Subject: air shroud for our 2U GPU server

Hello,

Our new server has two processors, 24 memory modules and up to three graphics cards behind one fan row. We need an air shroud that gives each its share of cool air: 1,300 W in all, 35 °C intake, 20 K rise. Cards mustn't get air heated by the processors. The right card is always fitted; the others may be missing. We expect 50,000 a year and aim for $12 each, tooling aside.

Sizes run from the chassis centreline (left minus), the shroud's front edge and the system board.

- Walls 428 mm apart. Rim notches, 431 across: left at 45–62, 81–108, 132–151; right at 21–39, 81–108, 127–144.
- Lid at 80.5. Shroud up to 230 deep and 600 g.
- Locating pin, 3.8 diameter, 40 tall, at +6.5, 203 back.
- Heat sinks 78 wide, centred at −98.5 and +101.5. Memory starts 48 either side of those centres. Both reach 33.7 high. Other parts reach 4.5, with bare patches beside the heat sinks and walls to stand on.
- Cards lie flat, 98.4 wide, 39 thick, 1.2 kg, centred at −136, −5 and +136, 57.75 high. Free ends start 96 back; their first 45 mm is bare 1.57 mm board. Two single-width cards, 20.32 apart, may replace one, either way up.

Cards are lowered in, then pushed 8.25 mm sideways into risers (left card leftward, others rightward); they can't slide endwise. Their free ends must stay held through 5 g shocks.

Technicians work without tools, with at most 15 N on any catch. They must see the memory slots with the shroud in place. Our printed instructions differ by customer. Plastics must be UL 94 V-0, and storage runs from −40 to 65 °C.

We assemble by hand and buy from sheet-metal shops, moulders, machinists, thermoformers, foam and film converters, spring makers and fastener stockists.

Regards,
Server hardware purchasing

The designer's answer:

**What the server leaves me**

1. **Air.** 1,300 W at a 20 K rise needs 1,300 / (1.15 × 1,005 × 20) = 0.056 m³/s, or 56 l/s. The cards must not get processor air, so the stream has to be divided before it reaches either.

2. **Height.** Memory ends at 33.7 mm and a card begins at 57.75 − 19.5 = 38.25 mm. A 2 mm floor from 35.5 to 37.5 mm fits between them. Cards end at 77.25 mm and the lid is at 80.5 mm, so a 2 mm roof lies from 78 to 80 mm.

3. **Card load.** Half of a 1.2 kg card hangs on its free end, shared by two edges. At 5 g that is 1.2 × 9.81 × 5 / 4 = 15 N an edge.

**Two storeys from one mould**

4. **Moulded, not folded.** A roof 170 mm deep and a floor 93 mm deep, both 427 mm wide, weigh 0.427 × 0.263 × 0.0008 × 7,850 = 0.70 kg in 0.8 mm steel. That breaks the 600 g limit before any wall is added. Aluminium would pass, but a dozen walls and catches would have to be folded and riveted on, against the $12 aim. I choose PC-ABS V0: it is tough in the cold, stiff at 65 °C and springy enough for snap arms.

5. **One straight pull.** A full floor under a full deck would trap the mould's core. In the bays the deck therefore ends 81 mm back and the floor begins at 90 mm. Three clear 1 mm splitters, stuck on from below, carry the floor forward to 38 mm. Clear film closes three windows in the deck, so the memory rows can be seen from above.

6. **Lanes below.** Four walls, a pair about 83 mm clear round each heat sink, keep processor air from memory air; the outer two begin 98 mm back. They stop 5 mm above the board, over its small parts, and reach down only as feet. One row of feet and two side legs start 98 mm back. Card load enters the floor 101 to 106 mm back, within 19 mm sideways of a foot or leg.

7. **Place in the chassis.** Six lugs, 430 mm across, enter the rim notches, and a rear tongue has a 4 mm hole for the pin. The lid keeps the shroud down, which saves a latch.

**Getting a card in from above**

8. **A cover that lifts off.** Cards can't slide in endwise, so a fixed roof is out. Screws would need a tool. The cover has four fingers with sprung toes that snap in under the deck, and two side tabs with barbs. A tab simply hanging from the plate would have its free end at the bottom, out of reach. Each tab therefore rises from the bottom bar of a hanging yoke, which puts its free end under the finger. The barbs lap the side walls by 1.4 mm.

9. **One fixed edge, one moving edge.** Fixed grooves on both sides would block a card coming from above. On the side it plugs toward, the card slides into a fixed comb. On the other side a holder swings 90° onto its edge. Both have 2.2 mm grooves at ±16 and ±4.32 mm from card mid-height. That gives the 20.32 mm pitch either way up.

10. **The holder's spring.** Stainless wire of 0.8 mm in 14.5 coils of 4.2 mm mean diameter, wound 165°, gives E·I·θ/L = 190,000 × 0.0201 × 2.88 / 191 = 58 N·mm when latched. At 75° it still gives 26 N·mm, which keeps the holder on its stop. A card pushing sideways presses along the flap toward the pin, so it barely turns the holder.

11. **The catch.** A hook on a U-shaped arm holds the latched holder. Pressing the arm 1.5 mm, down to a stop on the floor, frees it.

12. **Two locks in one.** The left and middle pivots come only 8 mm apart across the server, while a separate lock's arm reaches 11.9 mm behind its pivot. Two can't stand back to back, so they share one wall and their arms run opposite ways. The right lock stands alone. One holder shape, turned over as needed, serves all three bays and saves moulds.

13. **Empty bays.** Two fillers close the left and middle bays. Each snaps under a catch in the bay's mouth, so it stays when the cover is off.

**How each piece is made**

- **Base:** single-cavity injection mould. At an assumed 45 s cycle, 50,000 take 625 hours a year, so a second cavity earns nothing. It needs 0.5° draft on ribs, 1° on the bays, 3° where steel shuts on steel, and a slide for each barb window.
- **Cover, fillers, guides, locks, holders:** injection moulded in the same PC-ABS, each parted so that its grooves or hooks draw.
- **Window strip, splitters, patches:** polycarbonate, die-cut with adhesive. The black patches take each customer's print, so instructions change without touching a mould.
- **Springs:** coiled to order.
- **Pivot pins:** bought, ISO 2338, 3 × 30 mm. Blind sockets 31 mm apart keep them in without clips.

**Putting it together**

1. Lay a spring between each holder's knuckles, wind it until its legs lie side by side, push both into the lock until the hook latches, and drop in the pin.
2. Set the twin lock upside down in a nest, lower the inverted base over its pins, and heat-stake four tenons.
3. Stick on the splitters and turn the base over.
4. Stick down the window strip and floor patches, then snap on the three guides.
5. Set the single lock on its posts, holding its pin in until it enters the floor's socket, and stake them.
6. Push in the fillers.
7. Stick the patches on the cover and press it on.

**Check against the brief**

- **Chassis fit:** met at nominal size and room temperature, 430 mm over the lugs in 431, 427.4 mm between walls 428 apart and 80 mm high under 80.5. Missed at 65 °C: 45 K warmer, PC-ABS outgrows a steel chassis by about 427 × 45 × 0.000058 = 1.1 mm, so the deck and lugs must become narrower. With so little room, shrinkage and warp are to be tested.
- **Depth:** met, 207 mm against 230.
- **Mass:** met by calculation, about 500 g against 600.
- **Memory and heat sinks:** met, 34.7 mm clear under the lowest stake heads against 33.7.
- **Card thickness:** met, 40.5 mm between floor and cover against 39.
- **Single-width pairs:** met by the groove pitch.
- **8.25 mm sideways:** missed by the latched holders, and by the twin lock when the shroud sits off centre. The twin lock's middle is 16.3 mm from either card. Its top plate and arms reach 7.9 mm and leave 16.3 − 7.9 = 8.4 mm; at 8.5 mm they would leave 7.8 mm, and the bare card end would have to be eased under them. Play at the walls and locating pin lets the shroud shift up to 0.2 mm here, more than the 0.15 mm to spare, so the plate and arms must become narrower. The single lock's pivot is 12.3 mm from the right card, so its wall leaves 12.3 − 3.8 = 8.5 mm; 0.5 mm nearer, the card's end would have to go in slightly askew. A latched holder also leaves 8.5 mm when it stands square, but its play on the pin and at the hook takes up to about 0.8 mm. At 7.7 mm the card must nudge it back against its spring. This comes of keeping both locks between the bays. It has still to be worked out how the holders can sit about 0.8 mm further back, that shift included, or lose that play: in the twin lock the wall, knuckles and springs fill the room behind them, and their lips must still reach over the card's edge. The model doesn't have this setback.
- **5 g:** the guide's lip sees 15 × 3.7 / (9 × 1.2² / 6) = 26 MPa, about half of yield, but without the notch effect of its sharp root, which needs a radius. The lips, floor, pins and stakes are to be tested.
- **15 N on any catch:** to be tested. I estimate 5 N on a cover tab and up to 13 N pushing a holder back over its hook.
- **No tools:** met.
- **Memory in view:** met, with a window over every row.
- **Changeable instructions:** met by the patches.
- **20 K rise and separate air:** to be tested. Each part's share of the air isn't worked out yet; the buyer must first give its watts. Laps and close gaps do the sealing, because a gasket would add cost.
- **V-0 and −40 to 65 °C:** the material is chosen for both; the mouldings are to be tested.
- **$12:** not costed. The one-piece base, shared holder, staking and lack of screws serve it.

Two more weak spots remain. The hook's lap falls from 1 mm to 0.5 mm if a holder is lifted through its end play; the hook must grow taller or the play smaller. With the lid open, nothing latches the shroud down; the buyer is to be asked whether the server is ever moved like that.

design.py (build123d, millimetres) builds the pieces and their assembly, and ends with product, the parts list, where each made piece names the folder of its shop programs. Its other words: bodies: what moves as one, the first standing still; joins: how the copies of a body hold; joints: a tree, each at 0 in the pose drawn; after: joints that move first; holds_by: the pair that keeps a setting, or hand, or load; stops: copies that meet at the end of a range; followers: pushed along until they touch; springs: their two ends; order: each copy with the way it comes from, and how far; show: about six seconds of the product at work; set: formed after fitting; comes_out: pulls right out; part_of: the larger machine; limbs: a latch, tab or flap that bends as part of its piece; yearly: how many are made in a year; spec: the ratings, loads, sizes and flows of such a product; tools: tool points with their payload. Part 1 of 2:

FILE: design.py
"""GPU air shroud for a 2U server. The front edge (y = 0) faces the fans; the air runs toward +y."""
from math import radians, tan

from build123d import *


# Mouldings and films
WALL, RIB, PLAY = 2, 1.2, 0.25
DRAFT, LEAN, SHUT = 0.5, 1, 3  # on ribs and free-standing walls, on the base's tub, where steel shuts on steel
FILM, FILM_GAP = 0.5, 0.3
FAR = 270  # beyond the product on every side
QUARTERS = ((-1, -1), (1, -1), (1, 1), (-1, 1))

# Storeys: processors and DDR4 modules (33.7 high when seated) under the floor, cards 39 thick between floor and cover
TOP = 80  # over the system board, on which the shroud stands
SHELF, FLOOR = 64, 37.5
ROOF, UNDERSIDE = TOP - WALL, FLOOR - WALL
MIDDLE = (FLOOR + ROOF) / 2

# Plan: three bays for the 98.4 wide ends of PCIe cards, two wells between them and a channel on each side
LEFT, RIGHT = -201.5, 205.5
BAYS, BAY_W = (-137.5, -3.5, 137.5), 101
EDGES = [x + side * BAY_W / 2 for x in BAYS for side in (-1, 1)]
WALL_X = [x + side * (BAY_W + 1) / 2 for x in BAYS for side in (-1, 1)]
NOTCHES = list(zip([LEFT, *EDGES[1::2]], [*EDGES[::2], RIGHT]))
CHANNELS, WELLS, NOTCH_R = [(LEFT, EDGES[0], 1), (RIGHT, EDGES[5], -1)], NOTCHES[1:3], 1.5
NOTCH_Y, SHELF_Y, CROSS_Y, DECK_Y, FLOOR_Y, WALL_END, REAR = 38.5, 41.5, 77, 81, 90, 158, 170
FUNNEL_TIP = 4  # the channels begin blunt
SHELF_RECESS = [(1, 50), (4.5, 50), (1, 62)]  # x outward from the bay's edge

# Deck and rails, to the server maker's own sizes. The lugs carry nothing: they locate it in notches of the chassis walls' rims
HALF_W, FRONT_HALF_W, CORNER_Y, CORNER_R, LUG = 213.7, 210.5, 4, 1.8, 1.3
LEFT_RAIL_END, LEFT_WALL_END, RIGHT_RAIL_END, LIP_W = 155, 134, 150, 3
RAIL_WEB_Z = 71  # the side wall runs on under the left rail's free end
LUGS = {-1: [(45.5, 61.5), (81.5, 107.5), (133, 150)], 1: [(22, 38), (81.5, 107.5), (127.5, 143.5)]}
STRIP = [(x, y, 2) for x, y in ((-202, 4), (-20.5, 4), (-20.5, 25.5), (20.5, 25.5), (20.5, 4), (207, 4), (207, 34),
                                (42.5, 34), (42.5, 75.5), (-49.5, 75.5), (-49.5, 34), (-202, 34))]
SILL, LINTEL, SIDE_WINDOWS = 10.5, 27.5, [(-198.5, -141.5), (146.5, 203.5)]
MIDDLE_WINDOW = [(-63, SILL), (-35.5, SILL), (-35.5, 32, 3), (28.5, 32, 3), (28.5, SILL), (56, SILL), (56, LINTEL),
                 (36, LINTEL, 3), (36, 62.5), (-43, 62.5), (-43, LINTEL, 3), (-63, LINTEL)]
GRIP_W, GRIP_L = 34, 22
GRIP_DEPTH, GRIP_R = 15, 45

# Under the deck and the floor: a tunnel for each heat sink (78 wide), midway between two banks of memory (sockets 6.5 wide)
DEEP_WALL, STOUT_WALL, LANE_ROOT, LANE_T = 2.2, 2.5, 2.6, 1.8
PROCESSORS, TUNNEL_W = (-98.5, 101.5), 85  # the nearest modules stand 48 from a processor's middle
TUNNEL_X = [x + side * TUNNEL_W / 2 for x in PROCESSORS for side in (-1, 1)]
LANE_Y, OUTER_LANE_Y, LANE_Z = (3, 165), 98, 5  # the walls clear the board's small parts
FEET = [(3, 17), (OUTER_LANE_Y, 116), (151, 165)]  # where they reach down to the board, the middle ones under the cards' ends
LEGS_X, LEG_Y = (LEFT - 0.2, RIGHT + 0.2), (OUTER_LANE_Y, 126)  # under the side walls
SIDE_WALL_STEPS = [(3, 16, 57), (15, 41, 32)]  # under the side windows: y from, y to, lower edge
SPLITTERS, SPLITTER_Y, SPLITTER_T = (-142.5, sum(PROCESSORS) / 2, 143), 67, 1
SPLITTER, REBATE_Z = [(56 * i, 29 * j, 3) for i, j in QUARTERS], UNDERSIDE + FILM  # outline and rebate
SPLITTER_RIBS_Y, SPLITTER_RIB_L = (42, 52, 62), 5.5  # they bear the middle splitter's left edge

# The floor and what stands on it
TONGUE_X, TONGUE_END, TONGUE_STEP, TONGUE_R = (-21, 43.5), 207, (-36, 183), 6
TONGUE_HOLE, TONGUE_HOLE_D = (6.5, 203), 4
WELL_OPENINGS = [(-85.3, -63.5, 42.5, 70), (TUNNEL_X[2] + 1.5, 85.3, 42.5, 73)]  # the right one begins at its lane wall
FLOOR_PATCHES, FLOOR_PATCH_Y = (-148.5, 7, 148.5), 112.5
FLOOR_PATCH = [(36.5 * i, 19.5 * j, 3) for i, j in QUARTERS]
FLOOR_SEAM = (77.5, 158)  # x, y from
BAY_WALL_ENDS, KERB_Z, WALL_R = (WALL_END, 94, 91.5, WALL_END, 94, WALL_END), 45, 3
CROSS_Z, CROSS_NOTCH_W, CROSS_NOTCH_Z = 76.5, 20, 71
WALL_NOTCHES = [(WALL_X[0], 107.2, 126, 68), (WALL_X[5], 109.5, 134, 57)]  # for the tabs and for cables: x, y from, y to, z
MOUTH_INSET, GROOVE_RIB_Y, GROOVE_RIB_L, GROOVE_RIB_T = 4.2, 85.1, 3, 1.8
CATCH_W, CATCH_Z = 12, 74  # hangs in each bay's mouth, over the filler's detent
REST_X, REST_T = 10, 1.5
TAB_STOP_X, TAB_STOP_Z = 5.6, 65  # ribs that end the tabs' travel short of the cards
CROSS_RIBS = [  # x from, x to, y, top
    (-202, -197, CROSS_Y, 65), (-202, -197, 96, 65), (-194, -188, 128, 60), (-88, -81, 90, 50), (-88, -81, 94.5, 50),
    (47, 54, 94.5, 75), (47, 54, 111.5, 75), (53, 62, 99.5, 50), (53, 62, 105.5, 50), (47, 75.5, 147, 50), (47, 75.5, 155.5, 50),
    *((44.8, 47, y, 40) for y in (133, 146, 159)), (188, 194, 137, 60), (201, 206, CROSS_Y, 65), (201, 206, 141, 65),
    (LEFT + TAB_STOP_X, EDGES[0], 116.5, TAB_STOP_Z), (EDGES[5], RIGHT - TAB_STOP_X, 111, TAB_STOP_Z)]
LONG_RIBS = [(-81.5, 89, 95, 50), (61.7, 98.5, 156, 50), (75.5, 141.5, 156.5, ROOF)]  # x, y from, y to, top
RIB_ROOT = 1.7

# Cover
COVER_GAP, FINGER_GAP = 0.6, 1
FINGERS = [(a + (COVER_GAP if a == LEFT else FINGER_GAP), b - (COVER_GAP if b == RIGHT else FINGER_GAP)) for a, b in NOTCHES]
FINGER_Y, COVER_Y, COVER_STEP, COVER_REAR, COVER_R = NOTCH_Y + FINGER_GAP, DECK_Y + 0.7, 159.5, 171, 5
COVER_LOBES = [(EDGES[0], -84), (-58, 45), (83.5, EDGES[5])]
COVER_CORNER = [(EDGES[0], COVER_STEP), (-198, 150), (-199.5, 146), (LEFT + COVER_GAP, 146)]
SEAM_X, SEAM_W, SEAM_DEPTH = 50, 0.8, 0.3
T_PATCH = [(-84.5, 63.5, 5), (-57.5, 63.5, 5), (-57.5, 96, 1), (-46, 96, 5), (-46, 116, 5), (-96, 116, 5), (-96, 96, 5), (-84.5, 96, 1)]
L_PATCH = [(56.5, 93, 5), (97, 93, 5), (97, 115, 5), (85.5, 115, 1), (85.5, 148, 5), (56.5, 148, 5)]
SKIRT_T, SKIRT_Z, SKIRT_END, SKIRT_LEAD = 1.3, 71, CROSS_Y - WALL / 2, 3  # the skirts end at the cross walls and keep the toes in
HEEL = [(41, ROOF), (41, SKIRT_Z), (43, SHELF, 2), (50, SHELF, 2), (55, SKIRT_Z), (55, ROOF)]  # the outer fingers rest on it
TOES, TOE_W, TOE_Z, TOE_OUT = [(a + b) / 2 for a, b in FINGERS], 3, 69, 1.55  # sprung toes that snap in below TOE_Z, depth
TOE = [(FINGER_Y + y, z) for y, z in ((0, ROOF), (-(ROOF - TOE_Z) * tan(radians(SHUT)), TOE_Z), (-TOE_OUT, TOE_Z - 2.2),
                                      (-TOE_OUT, TOE_Z - 2.6), (-0.5, TOE_Z - 4.6), (0.3, TOE_Z - 4.6), (1.1, ROOF))]

# Release tabs; x runs inward from the side wall
TABS = [Pos(LEFT, 115.5), Pos(RIGHT, 117.5) * Rot(0, 0, 180)]
POCKET_L, POCKET_W, POCKET_R, TAB_W, SLIT = 18, 21.5, 3.5, 16, 2
YOKE_X, YOKE_W, YOKE_Z, TAB_ROOT = (1, 4.3), 32, 40, 47
PAD_Z, PAD_TOP, PAD_TAPER, DISH_W = 67, 78.5, 6, 11
PAD = [(1.2, PAD_Z), (4.2, PAD_Z), (11, 72.5), (12.5, PAD_TOP), (10.2, PAD_TOP), (4, 70.2), (1.2, 69)]
DISH = [PAD[5], (9, 73.4), PAD[4], (PAD[4][0], TOP), (PAD[5][0], TOP)]
BARB_W, BARB_Z, BARB_H, BARB_OUT, BARB_PLAY = 6, 68, 5.5, 1.2, 0.4

# Filler; y runs from its front face
FILLER_Y, FILLER_W, FILLER_TOP, FILLER_LIP = 82, 99, ROOF - 0.2, 0.7
FILLER_ARMS, FILLER_ARM_L, FILLER_TAB_W, FILLER_TAB_L, FILLER_RING = 83, 23, 17, 7.5, (5.5, 3.5)
FILLER_RIBS, FILLER_RIB_T, FILLER_RIB_W = (76, 63, 50), 1.6, (3.8, 2.4)
DETENT_W, DETENT_ROOT, DETENT_TOP, NUB_W, NUB_OUT = 14, 52, CATCH_Z - 0.2, 5, 2.3  # a sprung tongue in the plate
NUB = [(0, DETENT_TOP), (1.6 - NUB_OUT, DETENT_TOP), (-NUB_OUT, DETENT_TOP - 1.6), (-NUB_OUT, DETENT_TOP - 2.1), (0, DETENT_TOP - 7)]

# Card grooves: PCIe board 1.57 thick, slots 20.32 apart, for one double-width or two single-width cards, either way up.
# They take the board's bare end or its flat extender; the cooler of a 267 long GPU begins 45 further back
SLOT_PITCH, GROOVE, OUTER_GROOVE, LIP_LEAD, LIP_TIP = 20.32, 2.2, 16, 1, 0.6
GROOVES = [side * z for side in (-1, 1) for z in (OUTER_GROOVE, OUTER_GROOVE - SLOT_PITCH)]
LIPS = [(z + side * GROOVE / 2, side) for z in GROOVES for side in (-1, 1)]  # the face on the card, and the side on which the lip lies
COMB = OUTER_GROOVE + GROOVE / 2 + RIB  # half the height over the outer lips

# Card guide; x runs from the middle of its wall into the bay
GUIDES = [Pos(WALL_X[0], 101), *(Pos(WALL_X[n], 103) * Rot(0, 0, 180) for n in (3, 5))]
GUIDE_L, GUIDE_BACK, GUIDE_REACH, GUIDE_SEAT, GUIDE_RIB_Y = 9, 2.8, 7.5, 76, 1.5
GUIDE_BARB, GUIDE_BARB_H, GUIDE_PLAY = 0.9, 1.1, 0.15

# Card holder; origin in the middle of its pivot, x toward the card, y along the flap.
PIN_D, PIN_L, PIN_Z, PIN_HOLE, PIN_PLAY = 3, 30, 42.5, 3.2, 1  # ISO 2338 pin, with end play for the standard's longest
KNUCKLE_R, KNUCKLE_Z, SEAT_R, SEAT_CORE, FUNNEL = 2.6, (7.2, 10.5), 3, 2, 0.7
WEB_X, WEB_Y, LIP_END, NOSE_END, RIDGE_Y, RIDGE_H = (2.5, 3.8), (2.2, 11.2), 15, 16.9, 7, 1.4
LIP_T, RAMP_L, RAMP_ANGLE = 1.6, 2.4, 50  # a ramp crosses each lip's leading corner, which meets the card half way through the swing
WIRE, COIL_R, COILS, COIL_PITCH, LEG, SPLAY = 0.8, 2.1, 14, 0.9, 8, 4.5  # torsion spring
WIND_UP = 165  # degrees with the holder latched; 75 are left when it has swung out
COIL_ANGLE = 360 * COILS + 180 - SPLAY
COIL_H = COIL_PITCH * COIL_ANGLE / 360

# Locks; x and y as for the holder. Their fixed edges clear a card that has yet to go 8.25 sideways
LOCK_TOP, LOCK_T, ARM_T = ROOF - 0.2, 1.5, 2.8
LOCK_UNDER, NOSE_Z, SEAT_Z = LOCK_TOP - LOCK_T, MIDDLE + COMB - RIB, KNUCKLE_Z[1] + PLAY
LOCK_X, LOCK_L, LOCK_R, LOCK_SLOT, LOCK_SLOT_END = (-11.9, 2), 36, 2.5, (-6.6, -3.2), 31.5
ARM_END, BUTTON_Y, BUTTON_RING = 17.6, 20.5, (4, 2.6)
HOOK_X, HOOK_Y, HOOK_Z, HOOK_LAP, HOOK_LEAD = (0.2, 3.2), 15.6, NOSE_Z - 1.5, 1.3, 0.1  # it catches the holder's nose
ARM_STOP_X, ARM_STOP_Y, ARM_STOP_Z = (-11, -8.5, 2), (14, 21.7, 29), LOCK_TOP - ARM_T - 1.5  # crossed walls that end the arm's travel
SPINE_X, SPINE_T, SPINE_END = -4, 2.2, 10
BLOCK_END, BLOCK_R, STOP_X, STOP_Y, STOP_T, STOP_LEAN = 8, 5, WEB_X[1], -WEB_X[1], 2, 5
STOP_RUN = (LOCK_UNDER - FLOOR) * tan(radians(STOP_LEAN))
STOP_RIB_X, STOP_RIB_T = 2.5, 1.8
FOOT_X, FOOT_Y, POSTS = (-12, STOP_X - 0.2), -25.5, [(-4.7, -20.3), (-4.7, -13.1)]
POST_D, POST_HOLE, POST_SLOT, HEAD_D, HEAD_H = 3, 3.2, 8.5, 5.6, 1
SINGLE, TWIN, TWIN_STAGGER = Pos(74.5, 104.5), Pos(-70.5, 104), 2
TWIN_PIVOTS = [Pos(SPINE_X, -TWIN_STAGGER), Pos(-SPINE_X, TWIN_STAGGER)]
TWIN_TOP = [(-7.9, -9), (1, -9), (1, -8), (5, -8), (5, 4.8), (7.9, 4.8), (7.9, 9), (-1.2, 9), (-1.2, -4), (-7.9, -4)]
TWIN_STOP, TWIN_STOP_L, TWIN_SPINE, TWIN_SEAM_Y = TWIN_STAGGER - STOP_Y, STOP_X - SPINE_X, 12, 5.2
TWIN_WALL = [(side * x, side * y) for side in (1, -1) for x, y in (
    (SPINE_T / 2, TWIN_STOP), (TWIN_STOP_L, TWIN_STOP), (TWIN_STOP_L, TWIN_STOP + SPINE_T), (SPINE_T / 2, TWIN_STOP + SPINE_T),
    (SPINE_T / 2, TWIN_SPINE), (-SPINE_T / 2, TWIN_SPINE))]
TENON_L, TENON_PLAY, TENON_HEAD, TENON_HEAD_H = 4.6, 0.12, 0.7, 0.8  # the wall's four ends pass through the floor and are staked
TENONS = [[(side * (x + i * w / 2), side * (y + j * d / 2)) for i, j in QUARTERS] for side in (1, -1) for x, y, w, d in (
    (TWIN_STOP_L - TENON_L / 2, TWIN_STOP + SPINE_T / 2, TENON_L, SPINE_T), (0, TWIN_SPINE - TENON_L / 2, SPINE_T, TENON_L))]
TENON_TAPER = (LOCK_UNDER - FLOOR) * tan(radians(DRAFT))  # what each face has lost to its draft at the floor
PIVOTS = [TWIN * TWIN_PIVOTS[0], TWIN * TWIN_PIVOTS[1], SINGLE]
HANDS = [Pos(0, 0, MIDDLE) * turn for turn in (Rot(0, 180, 0), Rot(180, 0, 0), Rot(0, 0, 0))]  # one holder, turned over
HOLDERS = [pivot * hand for pivot, hand in zip(PIVOTS, HANDS)]


def outline(corners, grow=0):
    """A polygon through corners (x, y) or (x, y, radius), grown on all sides."""
    with BuildSketch() as sketch:
        Polygon(*[corner[:2] for corner in corners], align=None)
        for x, y, radius in (corner for corner in corners if len(corner) == 3):
            fillet(sketch.vertices().sort_by_distance((x, y, 0))[0], radius)
        if grow:
            offset(amount=grow, kind=Kind.INTERSECTION)
    return sketch.sketch


def rect(x0, x1, y0, y1):
    return outline([(x0, y0), (x1, y0), (x1, y1), (x0, y1)])


def disc(d):
    with BuildSketch() as sketch:
        Circle(d / 2)
    return sketch.sketch


def prism(shape, root, tip, angle=0, plane=Plane.XY):
    """The shape extruded from root to tip along the plane's normal, narrowing toward the tip by the draft angle."""
    with BuildPart() as part:
        with BuildSketch(plane.offset(root)):
            add(shape)
        extrude(amount=tip - root, dir=plane.z_dir)
        if angle:
            neutral = Plane(plane.offset(root).origin, z_dir=plane.z_dir * (tip - root))
            draft(part.faces().filter_by(plane, reverse=True), neutral, angle)
    return part.part


def wall(x, y0, y1, root, tip, thick=DEEP_WALL):
    """A drafted wall that runs with the air."""
    return prism(rect(x - thick / 2, x + thick / 2, y0, y1), root, tip, DRAFT)


def cross_wall(x0, x1, y, top, thick):
    """A drafted wall that stands on the floor, across the air."""
    return prism(rect(x0, x1, y - thick / 2, y + thick / 2), FLOOR - FILM, top, DRAFT)


def lip(root, tip, face, side, thick, lead=LIP_LEAD):
    """The section of a card groove's lip, with a lead-in on the card's side."""
    corners = [(root, 0), (tip - lead, 0), (tip, thick - LIP_TIP), (tip, thick), (root, thick)]
    return outline([(x, face + side * z) for x, z in corners][::side])


def ring(z, outer, inner):
    """The shallow ring that marks a place for a finger."""
    return prism(disc(outer) - disc(inner), z, z - 0.2)


def seam(x, y0, y1, z):
    return prism(rect(x - SEAM_W / 2, x + SEAM_W / 2, y0, y1), z - SEAM_DEPTH, z)


def tub(grow):
    """The base's room that is open from above, grown on all sides: the bays, the side channels and the ramped wells."""
    ramp = outline([(0, SHELF), (SHELF_Y, SHELF), (CROSS_Y - 0.5, FLOOR), (FAR, FLOOR), (FAR, FAR), (0, FAR)], grow)
    with BuildPart() as part:
        add(prism(rect(LEFT - grow, RIGHT + grow, DECK_Y - grow, FAR), TOP, FLOOR - grow, LEAN))
        for x0, x1 in NOTCHES:
            notch = outline([(x0, NOTCH_Y, NOTCH_R), (x1, NOTCH_Y, NOTCH_R), (x1, FLOOR_Y), (x0, FLOOR_Y)], grow)
            if (x0, x1) in WELLS:
                add(prism(notch, TOP, UNDERSIDE - 1, LEAN) & prism(ramp, -FAR, FAR, plane=Plane.YZ))
            else:
                add(prism(notch, TOP, SHELF - grow, LEAN))
        for side, edge, inward in CHANNELS:
            funnel = [(side, SHELF_Y), (side + FUNNEL_TIP * inward, SHELF_Y), (edge, CROSS_Y), (edge, FLOOR_Y), (side, FLOOR_Y)]
            add(prism(outline(funnel[::inward], grow), TOP, FLOOR - grow, LEAN))
    return part.part


def grip(grow):
    """The finger pocket in the front edge, with its curved floor."""
    with BuildPart() as part:
        add(prism(rect(-GRIP_W / 2 - grow, GRIP_W / 2 + grow, -FAR, GRIP_L + grow), TOP, FLOOR, SHUT))
        with BuildSketch(Plane.YZ):
            with Locations((0, TOP - GRIP_DEPTH + GRIP_R)):
                Circle(GRIP_R + grow)
            add(rect(-FAR, 0, TOP - GRIP_DEPTH - grow, TOP))
        extrude(amount=GRIP_W, both=True, mode=Mode.INTERSECT)
    return part.part


def openings():
    """Ways through the tub's walls that widen downward: the bay mouths, the toe windows and the ends of the side walls."""
    mouth, toe = BAY_W / 2 - MOUTH_INSET, TOE_W / 2 + RIB
    catch = prism(rect(-CATCH_W / 2, CATCH_W / 2, CROSS_Y, FLOOR_Y), ROOF, CATCH_Z, SHUT)
    return [*(Pos(x, 0) * (prism(rect(-mouth, mouth, DECK_Y - 3, DECK_Y + 0.2), ROOF, UNDERSIDE - 1, -SHUT) - catch) for x in BAYS),
            *(prism(rect(x - toe, x + toe, NOTCH_Y - 3, NOTCH_Y + 0.7), TOE_Z - 0.5, SHELF - 2.5, -SHUT) for x in TOES),
            prism(rect(LEFT, LEFT + LIP_W, LEFT_WALL_END, FAR), ROOF - WALL, UNDERSIDE - 1, -SHUT),
            prism(rect(-FAR, LEFT, LEFT_WALL_END, FAR), RAIL_WEB_Z, UNDERSIDE - 1, -SHUT),
            prism(rect(RIGHT - 0.5, FAR, RIGHT_RAIL_END, FAR), ROOF, UNDERSIDE - 1, -SHUT)]


def barb_windows():
    window = rect(-BARB_W / 2 - 1.5, BARB_W / 2 + 1.5, BARB_Z - BARB_H, BARB_Z + BARB_PLAY)
    return [place * prism(window, -FAR, 1.5, plane=Plane.YZ) for place in TABS]


def post(staked):
    """A heat-stake post through the single lock's foot: headed, or as moulded with the same volume."""
    face = FLOOR + WALL
    if staked:
        return prism(disc(POST_D), FLOOR, face, DRAFT) + prism(disc(HEAD_D), face, face + HEAD_H)
    return prism(disc(POST_D), FLOOR, face + HEAD_H * (HEAD_D / POST_D) ** 2, DRAFT)


def pin_hole(mouth, end, cored_to, funnel):
    """A seat for the pivot pin, with a funnel at its mouth; a thinner core runs on beyond the pin's end."""
    inward = 1 if end > mouth else -1
    return (prism(disc(PIN_HOLE), mouth, end, DRAFT) + prism(disc(SEAT_CORE), end, cored_to, DRAFT)
            + prism(disc(PIN_HOLE + 2 * funnel), mouth, mouth + inward * funnel, 45))

def make_base(staked=True):
    left, right = WALL_X[0] - 1.5, WALL_X[5] + 1.5
    floor = outline([(-HALF_W, 0), (HALF_W, 0), (HALF_W, RIGHT_RAIL_END), (right, RIGHT_RAIL_END), (right, REAR), (TONGUE_X[1], REAR),
                     (TONGUE_X[1], TONGUE_END, TONGUE_R), (TONGUE_X[0], TONGUE_END, TONGUE_R), (TONGUE_X[0], TONGUE_STEP[1]),
                     (*TONGUE_STEP, TONGUE_R), (TONGUE_STEP[0], REAR), (left, REAR), (left, LEFT_WALL_END),
                     (LEFT + LIP_W, LEFT_WALL_END), (LEFT + LIP_W, LEFT_RAIL_END), (-HALF_W, LEFT_RAIL_END)])
    with BuildSketch() as deck:
        Polygon((-FRONT_HALF_W, 0), (FRONT_HALF_W, 0), (FRONT_HALF_W, CORNER_Y), (HALF_W, CORNER_Y), (HALF_W, RIGHT_RAIL_END),
                (RIGHT - 1, RIGHT_RAIL_END), (RIGHT - 1, FLOOR_Y), (LEFT + 1, FLOOR_Y), (LEFT + 1, LEFT_RAIL_END),
                (-HALF_W, LEFT_RAIL_END), (-HALF_W, CORNER_Y), (-FRONT_HALF_W, CORNER_Y), align=None)
        fillet([v for v in deck.vertices() if abs(v.X) > FRONT_HALF_W + 1 or v.Y < 1], CORNER_R)
        for side, lugs in LUGS.items():
            edge, tip = side * HALF_W, side * (HALF_W + LUG)
            add([outline([(edge, y0), (tip, y0 + 1), (tip, y1 - 1), (edge, y1)][::side]) for y0, y1 in lugs])
    kerbed = prism(outline([(0, FLOOR), (REAR - 1, FLOOR), (REAR - 1.2, KERB_Z, WALL_R), (WALL_END, KERB_Z), (WALL_END - 0.5, ROOF, WALL_R),
                            (0, ROOF)]), -FAR, FAR, plane=Plane.YZ)

    with BuildPart() as base:
        # The deck, and all that hangs from it
        add(prism(deck.sketch, ROOF, TOP))
        add(tub(WALL) & prism(floor, 0, ROOF))
        add(grip(WALL) & prism(rect(-GRIP_W, GRIP_W, 0, NOTCH_Y), ROOF, FLOOR, SHUT))
        add([wall(x, y0, y1, ROOF, z, STOUT_WALL) for x in (LEFT - WALL / 2, RIGHT + WALL / 2) for y0, y1, z in SIDE_WALL_STEPS])
        for x in TUNNEL_X[1:3]:
            add([wall(x, *LANE_Y, ROOF, LANE_Z, LANE_ROOT), *(wall(x, *foot, ROOF, 0, LANE_ROOT) for foot in FEET)])
        for x in TUNNEL_X[::3]:
            add([wall(x, OUTER_LANE_Y, LANE_Y[1], UNDERSIDE, LANE_Z, LANE_T), *(wall(x, *foot, UNDERSIDE, 0, LANE_T) for foot in FEET[1:])])
        add([wall(x, *LEG_Y, UNDERSIDE, 0, LANE_T) for x in LEGS_X])
        add([wall(x, LINTEL + 1, DECK_Y - 1, ROOF, UNDERSIDE) for x in (EDGES[1] - WALL / 2, EDGES[3] - WALL / 2, EDGES[4] + WALL / 2)])
        add([prism(rect(TUNNEL_X[1], TUNNEL_X[1] + SPLITTER_RIB_L, y, y + RIB_ROOT), ROOF, UNDERSIDE, DRAFT) for y in SPLITTER_RIBS_Y])
        add([tub(0), grip(0)], mode=Mode.SUBTRACT)
        add(prism(rect(LEFT - 1, LEFT + LIP_W, LEFT_WALL_END, LEFT_RAIL_END), ROOF - WALL, ROOF))  # lip under the cover's corner
        add(openings() + barb_windows(), mode=Mode.SUBTRACT)

        # Windows, and the recess for their strip
        add(prism(outline(STRIP, FILM_GAP), TOP - FILM, TOP), mode=Mode.SUBTRACT)
        with BuildSketch(Plane.XY.offset(TOP)):
            add([outline(MIDDLE_WINDOW), *(rect(*x, SILL, LINTEL) for x in SIDE_WINDOWS)])
        extrude(amount=-WALL, mode=Mode.SUBTRACT)

        # Openings and recesses in the floor, the ramps and the shelves
        with BuildSketch(Plane.XY.offset(FLOOR)):
            with Locations(*[(x, DECK_Y) for x in BAYS]):
                Rectangle(BAY_W - 2 * GROOVE_RIB_L - 1, FLOOR_Y - DECK_Y, align=(Align.CENTER, Align.MIN))
            with Locations(TONGUE_HOLE):
                Circle(TONGUE_HOLE_D / 2)
        extrude(amount=-WALL, mode=Mode.SUBTRACT)
        add([prism(rect(*opening), UNDERSIDE, SHELF) for opening in WELL_OPENINGS], mode=Mode.SUBTRACT)
        add([Pos(x, FLOOR_PATCH_Y) * prism(outline(FLOOR_PATCH, FILM_GAP), FLOOR - FILM, FLOOR) for x in FLOOR_PATCHES], mode=Mode.SUBTRACT)
        add([Pos(x, SPLITTER_Y) * prism(outline(SPLITTER, FILM_GAP), UNDERSIDE - 1, REBATE_Z) for x in SPLITTERS], mode=Mode.SUBTRACT)
        add(seam(*FLOOR_SEAM, REAR, FLOOR), mode=Mode.SUBTRACT)
        for _, edge, inward in CHANNELS:
            add(prism(outline([(edge - inward * x, y) for x, y in SHELF_RECESS]), SHELF - FILM, SHELF), mode=Mode.SUBTRACT)

        # Bay walls, each with the rib that makes a filler's groove; stiffeners; rests for the cover's fingers
        for x, edge, end in zip(WALL_X, EDGES, BAY_WALL_ENDS):
            add(wall(x, CROSS_Y - 0.5, REAR if end == WALL_END else end, FLOOR, ROOF, STOUT_WALL) & kerbed)
            reach = edge + (GROOVE_RIB_L if edge > x else -GROOVE_RIB_L)
            add(cross_wall(*sorted((x, reach)), GROOVE_RIB_Y, ROOF - 1, GROOVE_RIB_T))
        for a, b in WELLS:
            add(cross_wall(a - 0.7, b + 0.7, CROSS_Y, CROSS_Z, WALL))
            add(wall((a + b) / 2, CROSS_Y - WALL, CROSS_Y + WALL, ROOF, CROSS_NOTCH_Z, CROSS_NOTCH_W), mode=Mode.SUBTRACT)
        add([cross_wall(*rib, RIB_ROOT) for rib in CROSS_RIBS])
        add([wall(x, y0, y1, FLOOR, top, WALL if top == ROOF else RIB_ROOT) for x, y0, y1, top in LONG_RIBS])
        add([wall(toe + x, NOTCH_Y - 0.5, SHELF_Y, SHELF, SKIRT_Z, REST_T) for toe in TOES[1:3] for x in (-REST_X, REST_X)])
        add([wall(x, y0, y1, TOP, z, 2 * WALL) for x, y0, y1, z in WALL_NOTCHES], mode=Mode.SUBTRACT)

        # Seats for the card guides and the locks
        span = (-GUIDE_L / 2 - PLAY, GUIDE_L / 2 + PLAY)
        for place in GUIDES:
            add(place * prism(rect(-WALL, WALL, *span), GUIDE_SEAT, ROOF), mode=Mode.SUBTRACT)
            add(place * prism(rect(-GUIDE_BACK - RIB, -STOUT_WALL / 2, *span), UNDERSIDE, FLOOR), mode=Mode.SUBTRACT)
            add(place * prism(rect(-WALL, 0.2, *span), UNDERSIDE, REBATE_Z), mode=Mode.SUBTRACT)
        for place, (i, j) in zip(PIVOTS, ((-1, 1), (1, -1), (1, 1))):
            xs, ys = sorted(i * x for x in ARM_STOP_X), sorted(j * y for y in ARM_STOP_Y)
            add([place * wall(xs[1], *ys[::2], FLOOR, ARM_STOP_Z), place * cross_wall(*xs[::2], ys[1], ARM_STOP_Z, DEEP_WALL)])
            add(place * prism(disc(2 * SEAT_R), FLOOR, MIDDLE - SEAT_Z, DRAFT))
            add(place * pin_hole(MIDDLE - SEAT_Z, PIN_Z, FLOOR, FUNNEL), mode=Mode.SUBTRACT)
        add([TWIN * prism(outline(tenon, TENON_PLAY - TENON_TAPER), UNDERSIDE, FLOOR) for tenon in TENONS], mode=Mode.SUBTRACT)
        add([SINGLE * Pos(spot) * post(staked) for spot in POSTS])
    return base.part


def tab_slits():
    near, far, radius = TAB_W / 2, TAB_W / 2 + SLIT, SLIT / 2 - 0.1
    slit = outline([(near, TAB_ROOT, radius), (far, TAB_ROOT, radius), (far, ROOF), (near, ROOF)])
    return [Pos(0, y) * prism(slit, 0, YOKE_X[1] + 0.5, plane=Plane.YZ) for y in (0, -near - far)]


def release_tab():
    """A yoke that hangs from the cover; the tab rises from its bottom bar, with a barb outside and a dished pad on top."""
    across = (-TAB_W / 2, TAB_W / 2)
    with BuildPart() as pad:
        add(prism(outline(PAD), *across, plane=Plane.XZ))
        add(prism(outline(DISH), -DISH_W / 2, DISH_W / 2, plane=Plane.XZ), mode=Mode.SUBTRACT)
        add(prism(rect(-POCKET_L, POCKET_L, *across), PAD_Z, TOP, PAD_TAPER), mode=Mode.INTERSECT)
    with BuildPart() as tab:
        add(prism(rect(*YOKE_X, -YOKE_W / 2, YOKE_W / 2), ROOF, YOKE_Z, DRAFT))
        add([*tab_slits(), prism(rect(0, POCKET_L, *across), PAD_Z, ROOF)], mode=Mode.SUBTRACT)
        add(pad.part)
        root = YOKE_X[0] + 0.5
        barb = [(root, BARB_Z - BARB_H), (root, BARB_Z), (-BARB_OUT, BARB_Z), (-BARB_OUT, BARB_Z - 0.6)]
        add(prism(outline(barb), -BARB_W / 2, BARB_W / 2, plane=Plane.XZ))
    return tab.part


def make_cover():
    corner = [(SKIRT_END - SKIRT_LEAD, SKIRT_Z), (SKIRT_END, SKIRT_Z), (SKIRT_END, SKIRT_Z + SKIRT_LEAD)]
    lead_in = prism(outline(corner), EDGES[0] - 2 * WALL, EDGES[5] + 2 * WALL, plane=Plane.YZ)
    with BuildPart() as cover:
        with BuildSketch(Plane.XY.offset(ROOF)) as plate:
            Polygon((FINGERS[0][0], COVER_Y), (FINGERS[3][1], COVER_Y), (FINGERS[3][1], COVER_STEP), *COVER_CORNER, align=None)
            add([rect(*lobe, COVER_STEP, COVER_REAR) for lobe in COVER_LOBES])
            fillet([v for v in plate.vertices() if v.Y > COVER_STEP - 1 and abs(v.X) < EDGES[5] + 1], COVER_R)
            add([rect(*finger, FINGER_Y, COVER_Y) for finger in FINGERS])
            with Locations(*TABS):
                RectangleRounded(2 * POCKET_L, POCKET_W, POCKET_R, mode=Mode.SUBTRACT)
        extrude(amount=WALL)
        add([prism(outline(patch, FILM_GAP), TOP - FILM, TOP) for patch in (T_PATCH, L_PATCH)], mode=Mode.SUBTRACT)
        add(seam(SEAM_X, COVER_Y, COVER_STEP, TOP), mode=Mode.SUBTRACT)
        for x, (x0, x1) in zip(TOES, FINGERS):
            x0, x1 = max(x0, LEFT + YOKE_X[0]), min(x1, RIGHT - YOKE_X[0])
            with BuildSketch(mode=Mode.PRIVATE) as skirt:
                add(rect(x0, x1, FINGER_Y, SKIRT_END))
                add(rect(x0 + SKIRT_T, x1 - SKIRT_T, FINGER_Y + SKIRT_T, SKIRT_END), mode=Mode.SUBTRACT)
                add(rect(x - TOE_W / 2 - SLIT, x + TOE_W / 2 + SLIT, FINGER_Y, CROSS_Y), mode=Mode.SUBTRACT)
            add([prism(half, ROOF, SKIRT_Z, DRAFT) - lead_in for half in skirt.faces()])
            add(prism(outline(TOE), -FAR, FAR, plane=Plane.YZ) & wall(x, 0, CROSS_Y, ROOF, SHELF, TOE_W))
        for place, (side, edge, inward) in zip(TABS, CHANNELS):  # the outer skirts run on to the yokes
            add(place * release_tab())
            add(wall(edge - inward * (FINGER_GAP + SKIRT_T / 2), FINGER_Y, SKIRT_END, ROOF, SHELF, SKIRT_T)
                & prism(outline(HEEL), -FAR, FAR, plane=Plane.YZ))
            add(wall(side + inward * (YOKE_X[0] + SKIRT_T / 2), SKIRT_END - 1, place.position.Y - YOKE_W / 2 + 1, ROOF, SKIRT_Z, SKIRT_T))
    return cover.part


def make_filler():
    """A plate that shuts an empty bay, with two ribbed arms, a tab to pull it by and a detent that snaps under the deck."""
    half, outer, tab, tongue, tip = FILLER_W / 2, FILLER_ARMS / 2, FILLER_TAB_W / 2, DETENT_W / 2, WALL + FILLER_ARM_L
    rib = [(outer - FILLER_RIB_W[0], WALL), (outer - 1, WALL), (outer - 1, tip - 1), (outer - FILLER_RIB_W[1], tip - 1)]
    ribs = outline(rib) + outline([(-x, y) for x, y in reversed(rib)])
    flange = ribs + rect(1 - outer, outer - 1, WALL, 2 * WALL) + outline(
        [(-tab, WALL), (tab, WALL), (tab, WALL + FILLER_TAB_L, 3), (-tab, WALL + FILLER_TAB_L, 3)])
    with BuildPart() as filler:
        with BuildSketch(Plane.XZ):
            add(rect(-half, half, FLOOR, FILLER_TOP))
            add(rect(GROOVE_RIB_L - half, half - GROOVE_RIB_L, REBATE_Z + 0.8, FLOOR))  # over the splitter, with room for the gate's scar
            add(rect(-tongue - RIB, tongue + RIB, DETENT_ROOT, DETENT_TOP + RIB), mode=Mode.SUBTRACT)
            add(rect(-tongue, tongue, DETENT_ROOT, DETENT_TOP))
        extrude(amount=-WALL)
        add(prism(outline(NUB), -NUB_W / 2, NUB_W / 2, plane=Plane.YZ))
        add(prism(rect(-half, half, FILLER_TOP - WALL, FILLER_TOP), 0, FILLER_LIP, plane=Plane.XZ))
        add([prism(rect(x, x + WALL, FLOOR + 0.2, FILLER_RIBS[0] + 1.1), -WALL, -tip, DRAFT, Plane.XZ) for x in (-outer, outer - WALL)])
        for z, plan in zip(FILLER_RIBS, (flange, ribs, ribs)):
            slab = prism(rect(-outer, outer, z - FILLER_RIB_T / 2, z + FILLER_RIB_T / 2), -WALL, -tip, DRAFT, Plane.XZ)
            add(slab & prism(plan, FLOOR, ROOF))
        add(Pos(0, WALL + FILLER_TAB_L / 2) * ring(FILLER_RIBS[0] + FILLER_RIB_T / 2, *FILLER_RING), mode=Mode.SUBTRACT)
    return filler.part


def make_card_guide():
    """A comb that sits astride a bay wall; its outer leg snaps under the floor."""
    foot, neck, catch = STOUT_WALL / 2 + 0.15, STOUT_WALL / 2 - 0.15, REBATE_Z - GUIDE_PLAY
    with BuildSketch() as section:
        Polygon((foot, FLOOR), (GUIDE_BACK, FLOOR), (GUIDE_BACK, LOCK_TOP), (-GUIDE_BACK, LOCK_TOP), (-GUIDE_BACK, catch - GUIDE_BARB_H),
                (-foot, catch - GUIDE_BARB_H), (GUIDE_BARB - foot, catch - 0.6), (GUIDE_BARB - foot, catch), (-foot, catch),
                (-neck, GUIDE_SEAT + 0.2), (neck, GUIDE_SEAT + 0.2), align=None)
        add([lip(GUIDE_BACK, GUIDE_REACH, MIDDLE + face, side, RIB) for face, side in LIPS])
    with BuildPart() as guide:
        add([prism(section.sketch, 0, side * GUIDE_L / 2, DRAFT, Plane.XZ) for side in (-1, 1)])
        for y in (-GUIDE_RIB_Y, GUIDE_RIB_Y):
            add(prism(rect(GUIDE_BACK - 1, GUIDE_REACH - 1, y - RIB / 2, y + RIB / 2), MIDDLE + COMB - 0.5, LOCK_TOP - 0.1))
    return guide.part

def lock_arm():
    """What each lock has: the U-shaped spring arm with its hook, and the upper seat of the pivot pin."""
    with BuildPart() as arm:
        with BuildSketch(Plane.XY.offset(LOCK_TOP)):
            add(outline([(LOCK_X[0], BLOCK_END), (LOCK_SLOT[0], BLOCK_END), (LOCK_SLOT[0], ARM_END), (LOCK_X[1], ARM_END),
                         (LOCK_X[1], LOCK_L, LOCK_R), (LOCK_X[0], LOCK_L, LOCK_R)]))
            with Locations((sum(LOCK_SLOT) / 2, LOCK_SLOT_END - ARM_END / 2)):
                SlotOverall(ARM_END, LOCK_SLOT[1] - LOCK_SLOT[0], rotation=90, mode=Mode.SUBTRACT)
        extrude(amount=-ARM_T)
        add(Pos((LOCK_SLOT[1] + LOCK_X[1]) / 2, BUTTON_Y) * ring(LOCK_TOP, *BUTTON_RING), mode=Mode.SUBTRACT)
        add(prism(rect(LOCK_SLOT[1], LOCK_X[1], ARM_END, ARM_END + LOCK_T), HOOK_Z, LOCK_UNDER))
        (face, toe), crest = HOOK_X, NOSE_Z + HOOK_LAP
        hook = [(face, HOOK_Z), (toe, HOOK_Z), (toe, NOSE_Z - HOOK_LEAD), (face + 0.5, crest), (face, crest)]
        add(prism(outline(hook), -HOOK_Y, -ARM_END, plane=Plane.XZ))
        seat = disc(2 * KNUCKLE_R) + rect(SPINE_X, 0, -KNUCKLE_R, KNUCKLE_R)
        add(prism(seat + rect(SPINE_X, KNUCKLE_R, STOP_Y - 1, 0), LOCK_UNDER, LOCK_TOP))
        add(prism(seat, LOCK_UNDER, MIDDLE + SEAT_Z, DRAFT))
        add(pin_hole(MIDDLE + SEAT_Z, PIN_Z + PIN_L + PIN_PLAY, LOCK_UNDER, PLAY), mode=Mode.SUBTRACT)
    return arm.part


def make_single_lock():
    """The right bay's lock: the arm on a spine and a leaning wall, whose rib stops the holder, with a foot that is staked to the floor."""
    leaning = [(STOP_Y - STOP_T - STOP_RUN, FLOOR), (STOP_Y - STOP_RUN, FLOOR), (STOP_Y, LOCK_UNDER), (STOP_Y - STOP_T, LOCK_UNDER)]
    block = [(LOCK_X[0], STOP_Y - STOP_T), (KNUCKLE_R, STOP_Y - STOP_T), (KNUCKLE_R, BLOCK_END, BLOCK_R), (LOCK_X[0], BLOCK_END)]
    with BuildPart() as lock:
        add(wall(SPINE_X, FOOT_Y, SPINE_END, LOCK_UNDER, FLOOR, SPINE_T))
        add(wall(STOP_RIB_X, FOOT_Y, STOP_Y, LOCK_UNDER, FLOOR, STOP_RIB_T))
        split(bisect_by=Plane((0, STOP_Y - 1, LOCK_UNDER), z_dir=(0, LOCK_UNDER - FLOOR, -STOP_RUN)))
        add([lock_arm(), prism(outline(block), LOCK_UNDER, LOCK_TOP)])
        add(prism(rect(LOCK_X[0], SPINE_X, 0, BLOCK_END), LOCK_TOP - ARM_T, LOCK_UNDER))  # the arm's root
        add(prism(outline(leaning), -FAR, FAR, plane=Plane.YZ) & prism(rect(LOCK_X[0] - 0.5, STOP_X, FOOT_Y, 0), FLOOR, LOCK_UNDER, DRAFT))
        with BuildSketch(Plane.XY.offset(FLOOR)):
            add(rect(*FOOT_X, FOOT_Y, STOP_Y - STOP_RUN - 0.5))
            with Locations(*POSTS):
                Circle(POST_HOLE / 2, mode=Mode.SUBTRACT)
                SlotOverall(POST_SLOT, RIB, mode=Mode.SUBTRACT)
        extrude(amount=WALL)
    return lock.part


def make_twin_lock(staked=True):
    """The locks of the left and middle bays, back to back on one wall whose two wings stop the holders.
    Its tenons are headed under the floor, or as moulded with the same volume."""
    with BuildPart() as lock:
        arm = mirror(lock_arm(), Plane.YZ, mode=Mode.PRIVATE)
        add([TWIN_PIVOTS[0] * arm, TWIN_PIVOTS[1] * Rot(0, 0, 180) * arm])
        add(prism(outline(TWIN_TOP), LOCK_UNDER, LOCK_TOP))
        add(Pos(0, TWIN_SEAM_Y) * Rot(0, 0, -90) * seam(0, -WALL, 1 - SPINE_X, LOCK_TOP), mode=Mode.SUBTRACT)
        add(prism(outline(TWIN_WALL), LOCK_UNDER, FLOOR, DRAFT))
        for tenon in TENONS:
            head = prism(outline(tenon, TENON_HEAD), UNDERSIDE - TENON_HEAD_H, UNDERSIDE)
            proud = 0 if staked else head.volume / outline(tenon, -TENON_TAPER).area
            add(prism(outline(tenon), LOCK_UNDER, UNDERSIDE - proud, DRAFT))
            if staked:
                add(head)
    return lock.part


def make_card_holder():
    """A flap on the pivot pin. Swung out, its grooves take the card's edge; swung back, its upper nose lies behind the hook."""
    inner = -KNUCKLE_R
    with BuildSketch() as ribs:  # seen along x
        add(rect(WEB_Y[1] - RIB, WEB_Y[1], -COMB, COMB))
        add([lip(WEB_Y[1], LIP_END, face, side, LIP_T) for face, side in LIPS])
        add([rect(SEAT_R + PLAY, WEB_Y[1], z, z + RIB) for z in (-COMB, COMB - RIB)])
        add([rect(WALL, WEB_Y[1], z - RIB / 2, z + RIB / 2) for z in (-sum(KNUCKLE_Z) / 2, sum(KNUCKLE_Z) / 2)])
    with BuildSketch() as knuckle:
        Circle(KNUCKLE_R)
        Polygon((inner, 0), (WEB_X[1], 0), (WEB_X[1], 2 * WALL), (WEB_X[0], 2 * WALL), (inner, WALL), align=None)
    with BuildPart() as holder:
        add(prism(ribs.sketch + rect(*WEB_Y, -COMB, COMB), *WEB_X, plane=Plane.YZ))
        add(prism(ribs.sketch, WEB_X[0], inner, DRAFT, Plane.YZ))
        for face, side in LIPS:  # ramps that lift a card which sags
            ramp = prism(outline([(-RAMP_L, 0), (0, 0), (0, side * (LIP_T - LIP_TIP))][::side]), -2 * RAMP_L, 2 * RAMP_L, plane=Plane.XZ)
            add(Pos(WEB_X[1], LIP_END, face) * Rot(0, 0, RAMP_ANGLE) * ramp, mode=Mode.SUBTRACT)
        for side in (-1, 1):
            add(prism(knuckle.sketch, side * KNUCKLE_Z[0], side * KNUCKLE_Z[1]))
            nose = lip(LIP_END - 2 * LIP_LEAD, NOSE_END, side * (COMB - RIB), side, LIP_T, NOSE_END - LIP_END + LIP_LEAD)
            add(prism(nose, inner, 0, plane=Plane.YZ))
            add(prism(rect(*WEB_X, RIDGE_Y, WEB_Y[1]), side * COMB, side * (COMB + RIDGE_H)))  # ridge to push it back by
        Cylinder((PIN_D + PLAY) / 2, 2 * KNUCKLE_Z[1], mode=Mode.SUBTRACT)
    return holder.part


def spring_path():
    """The first leg bears on the lock's wall, the other lies on the holder's web."""
    first = Rot(0, 0, 180 + SPLAY)
    return [first * Line((COIL_R, -LEG, -COIL_H / 2), (COIL_R, 0, -COIL_H / 2)),
            first * Helix(COIL_PITCH, COIL_H, COIL_R, center=(0, 0, -COIL_H / 2)),
            Line((COIL_R, 0, COIL_H / 2), (COIL_R, LEG, COIL_H / 2))]


def make_holder_spring():
    path = spring_path()
    with BuildPart() as spring:
        with BuildSketch(Plane(path[0] @ 0, z_dir=path[0] % 0)):
            Circle(WIRE / 2)
        sweep(path=Wire([curve.edge() for curve in path]), is_frenet=True)
    return spring.part


def make_pivot_pin():
    with BuildPart() as pin:
        Cylinder(PIN_D / 2, PIN_L, align=(Align.CENTER, Align.CENTER, Align.MIN))
        chamfer(pin.edges().filter_by(GeomType.CIRCLE), 0.3)
    return pin.part


def make_window_strip():
    return prism(outline(STRIP), 0, FILM)


def make_t_patch():
    return prism(outline(T_PATCH), 0, FILM)


def make_l_patch():
    return prism(outline(L_PATCH), 0, FILM)


def make_floor_patch():
    return prism(outline(FLOOR_PATCH), 0, FILM)


def make_splitter():
    """Clear sheet that carries the floor on to the front, so that the memory can be seen through it."""
    return prism(outline(SPLITTER), 0, SPLITTER_T)


if __name__ == "__main__":
    splitter, floor_patch, filler, guide = make_splitter(), make_floor_patch(), make_filler(), make_card_guide()
    holder, spring, pin = make_card_holder(), make_holder_spring(), make_pivot_pin()
    assembly = Compound(children=[
        Location() * make_base(),  # Base-1
        Location() * make_cover(),  # Cover-1
        Pos(0, 0, TOP - FILM) * make_window_strip(),  # Window strip-1
        Pos(0, 0, TOP - FILM) * make_t_patch(),  # T patch-1
        Pos(0, 0, TOP - FILM) * make_l_patch(),  # L patch-1
        *[Pos(x, FLOOR_PATCH_Y, FLOOR - FILM) * floor_patch for x in FLOOR_PATCHES],  # Floor patch
        *[Pos(x, SPLITTER_Y, REBATE_Z - SPLITTER_T) * splitter for x in SPLITTERS],  # Splitter
        *[Pos(x, FILLER_Y) * filler for x in BAYS[:2]],  # Filler
        *[place * guide for place in GUIDES],  # Card guide
        TWIN * make_twin_lock(),  # Twin lock-1
        SINGLE * make_single_lock(),  # Single lock-1
        *[place * holder for place in HOLDERS],  # Card holder
        *[place * spring for place in HOLDERS],  # Holder spring
        *[place * Pos(0, 0, PIN_Z) * pin for place in PIVOTS],  # Pivot pin
    ])

BLACK = {"material": "PC-ABS V0", "finish": "#343838 plastic"}
BLACK_FILM, CLEAR_FILM = {"material": "PC V0", "finish": "#303334 plastic"}, {"material": "PC V0", "finish": "clear"}
UP, DOWN = [0, 0, 1], [0, 0, -1]
TAB_TURN, TOE_TURN, DETENT_TURN, BUTTON_TURN, HOLDER_TURN, COVER_LIFT, FILLER_LIFT = 5.2, 5, 4.5, 7.9, 90, 110, 45
TABS_PRESSED = {"left tab": TAB_TURN, "right tab": TAB_TURN}
FILLERS_OUT = {"left filler": FILLER_LIFT, "middle filler": FILLER_LIFT}
LOCKS = [("left", "Twin lock-1", TWIN_PIVOTS[0]), ("middle", "Twin lock-1", TWIN_PIVOTS[1]), ("right", "Single lock-1", Pos())]


def at(place, *point):
    return list((place * Pos(*point)).position)


def way(place, *direction):
    return list(Vector(at(place, *direction)) - place.position)


def box(place, a, b):
    return [list(corner) for corner in zip(*map(sorted, zip(at(place, *a), at(place, *b))))]


def lock_entries(n):
    """A lock's spring arm, its holder's hinge, its spring, and the steps that latch both into the lock and pin them."""
    (name, lock, pivot), place, legs = LOCKS[n], HOLDERS[n], spring_path()
    holder, spring, up = f"Card holder-{n + 1}", f"Holder spring-{n + 1}", round(way(place, *UP)[2])
    return ({"name": f"{name} button", "of": lock, "range": [0, BUTTON_TURN], "axis": way(place, up, 0, 0),
             "at": at(place, 0, LOCK_SLOT_END, up * (LOCK_TOP - ARM_T / 2 - MIDDLE)),
             "box": box(pivot * HANDS[n], (LOCK_SLOT[1] - 0.1, HOOK_Y - 0.1, 0), (HOOK_X[1] + 0.1, LOCK_SLOT_END, up * (TOP - MIDDLE)))},
            {"name": f"{name} holder", "type": "hinge", "on": "base", "moves": f"{name} holder", "at": at(place, 0, 0, 0),
             "axis": way(place, *DOWN), "range": [0, HOLDER_TURN], "after": {f"{name} button": BUTTON_TURN}, "holds_by": [lock, holder]},
            {"copy": spring, "from": ["base", at(place, *legs[0] @ 0)], "to": [f"{name} holder", at(place, *legs[2] @ 1)]},
            [{"group": name, "steps": [{"put": [holder]}, {"put": [spring], "from": way(place, -1, 0, 0), "travel": 15}]},
             {"put": [f"@{name}"], "path": [[0, 0, -3.5], way(place, 20, 0, 0)]},
             {"put": [f"Pivot pin-{n + 1}"], "from": DOWN, "travel": 45}])


BUTTONS, HINGES, SPRINGS, HOLDER_STEPS = zip(*map(lock_entries, range(3)))

product = {
    "name": "GPU air shroud for a 2U server",
    "yearly": 50000,
    "part_of": "2U rack server",
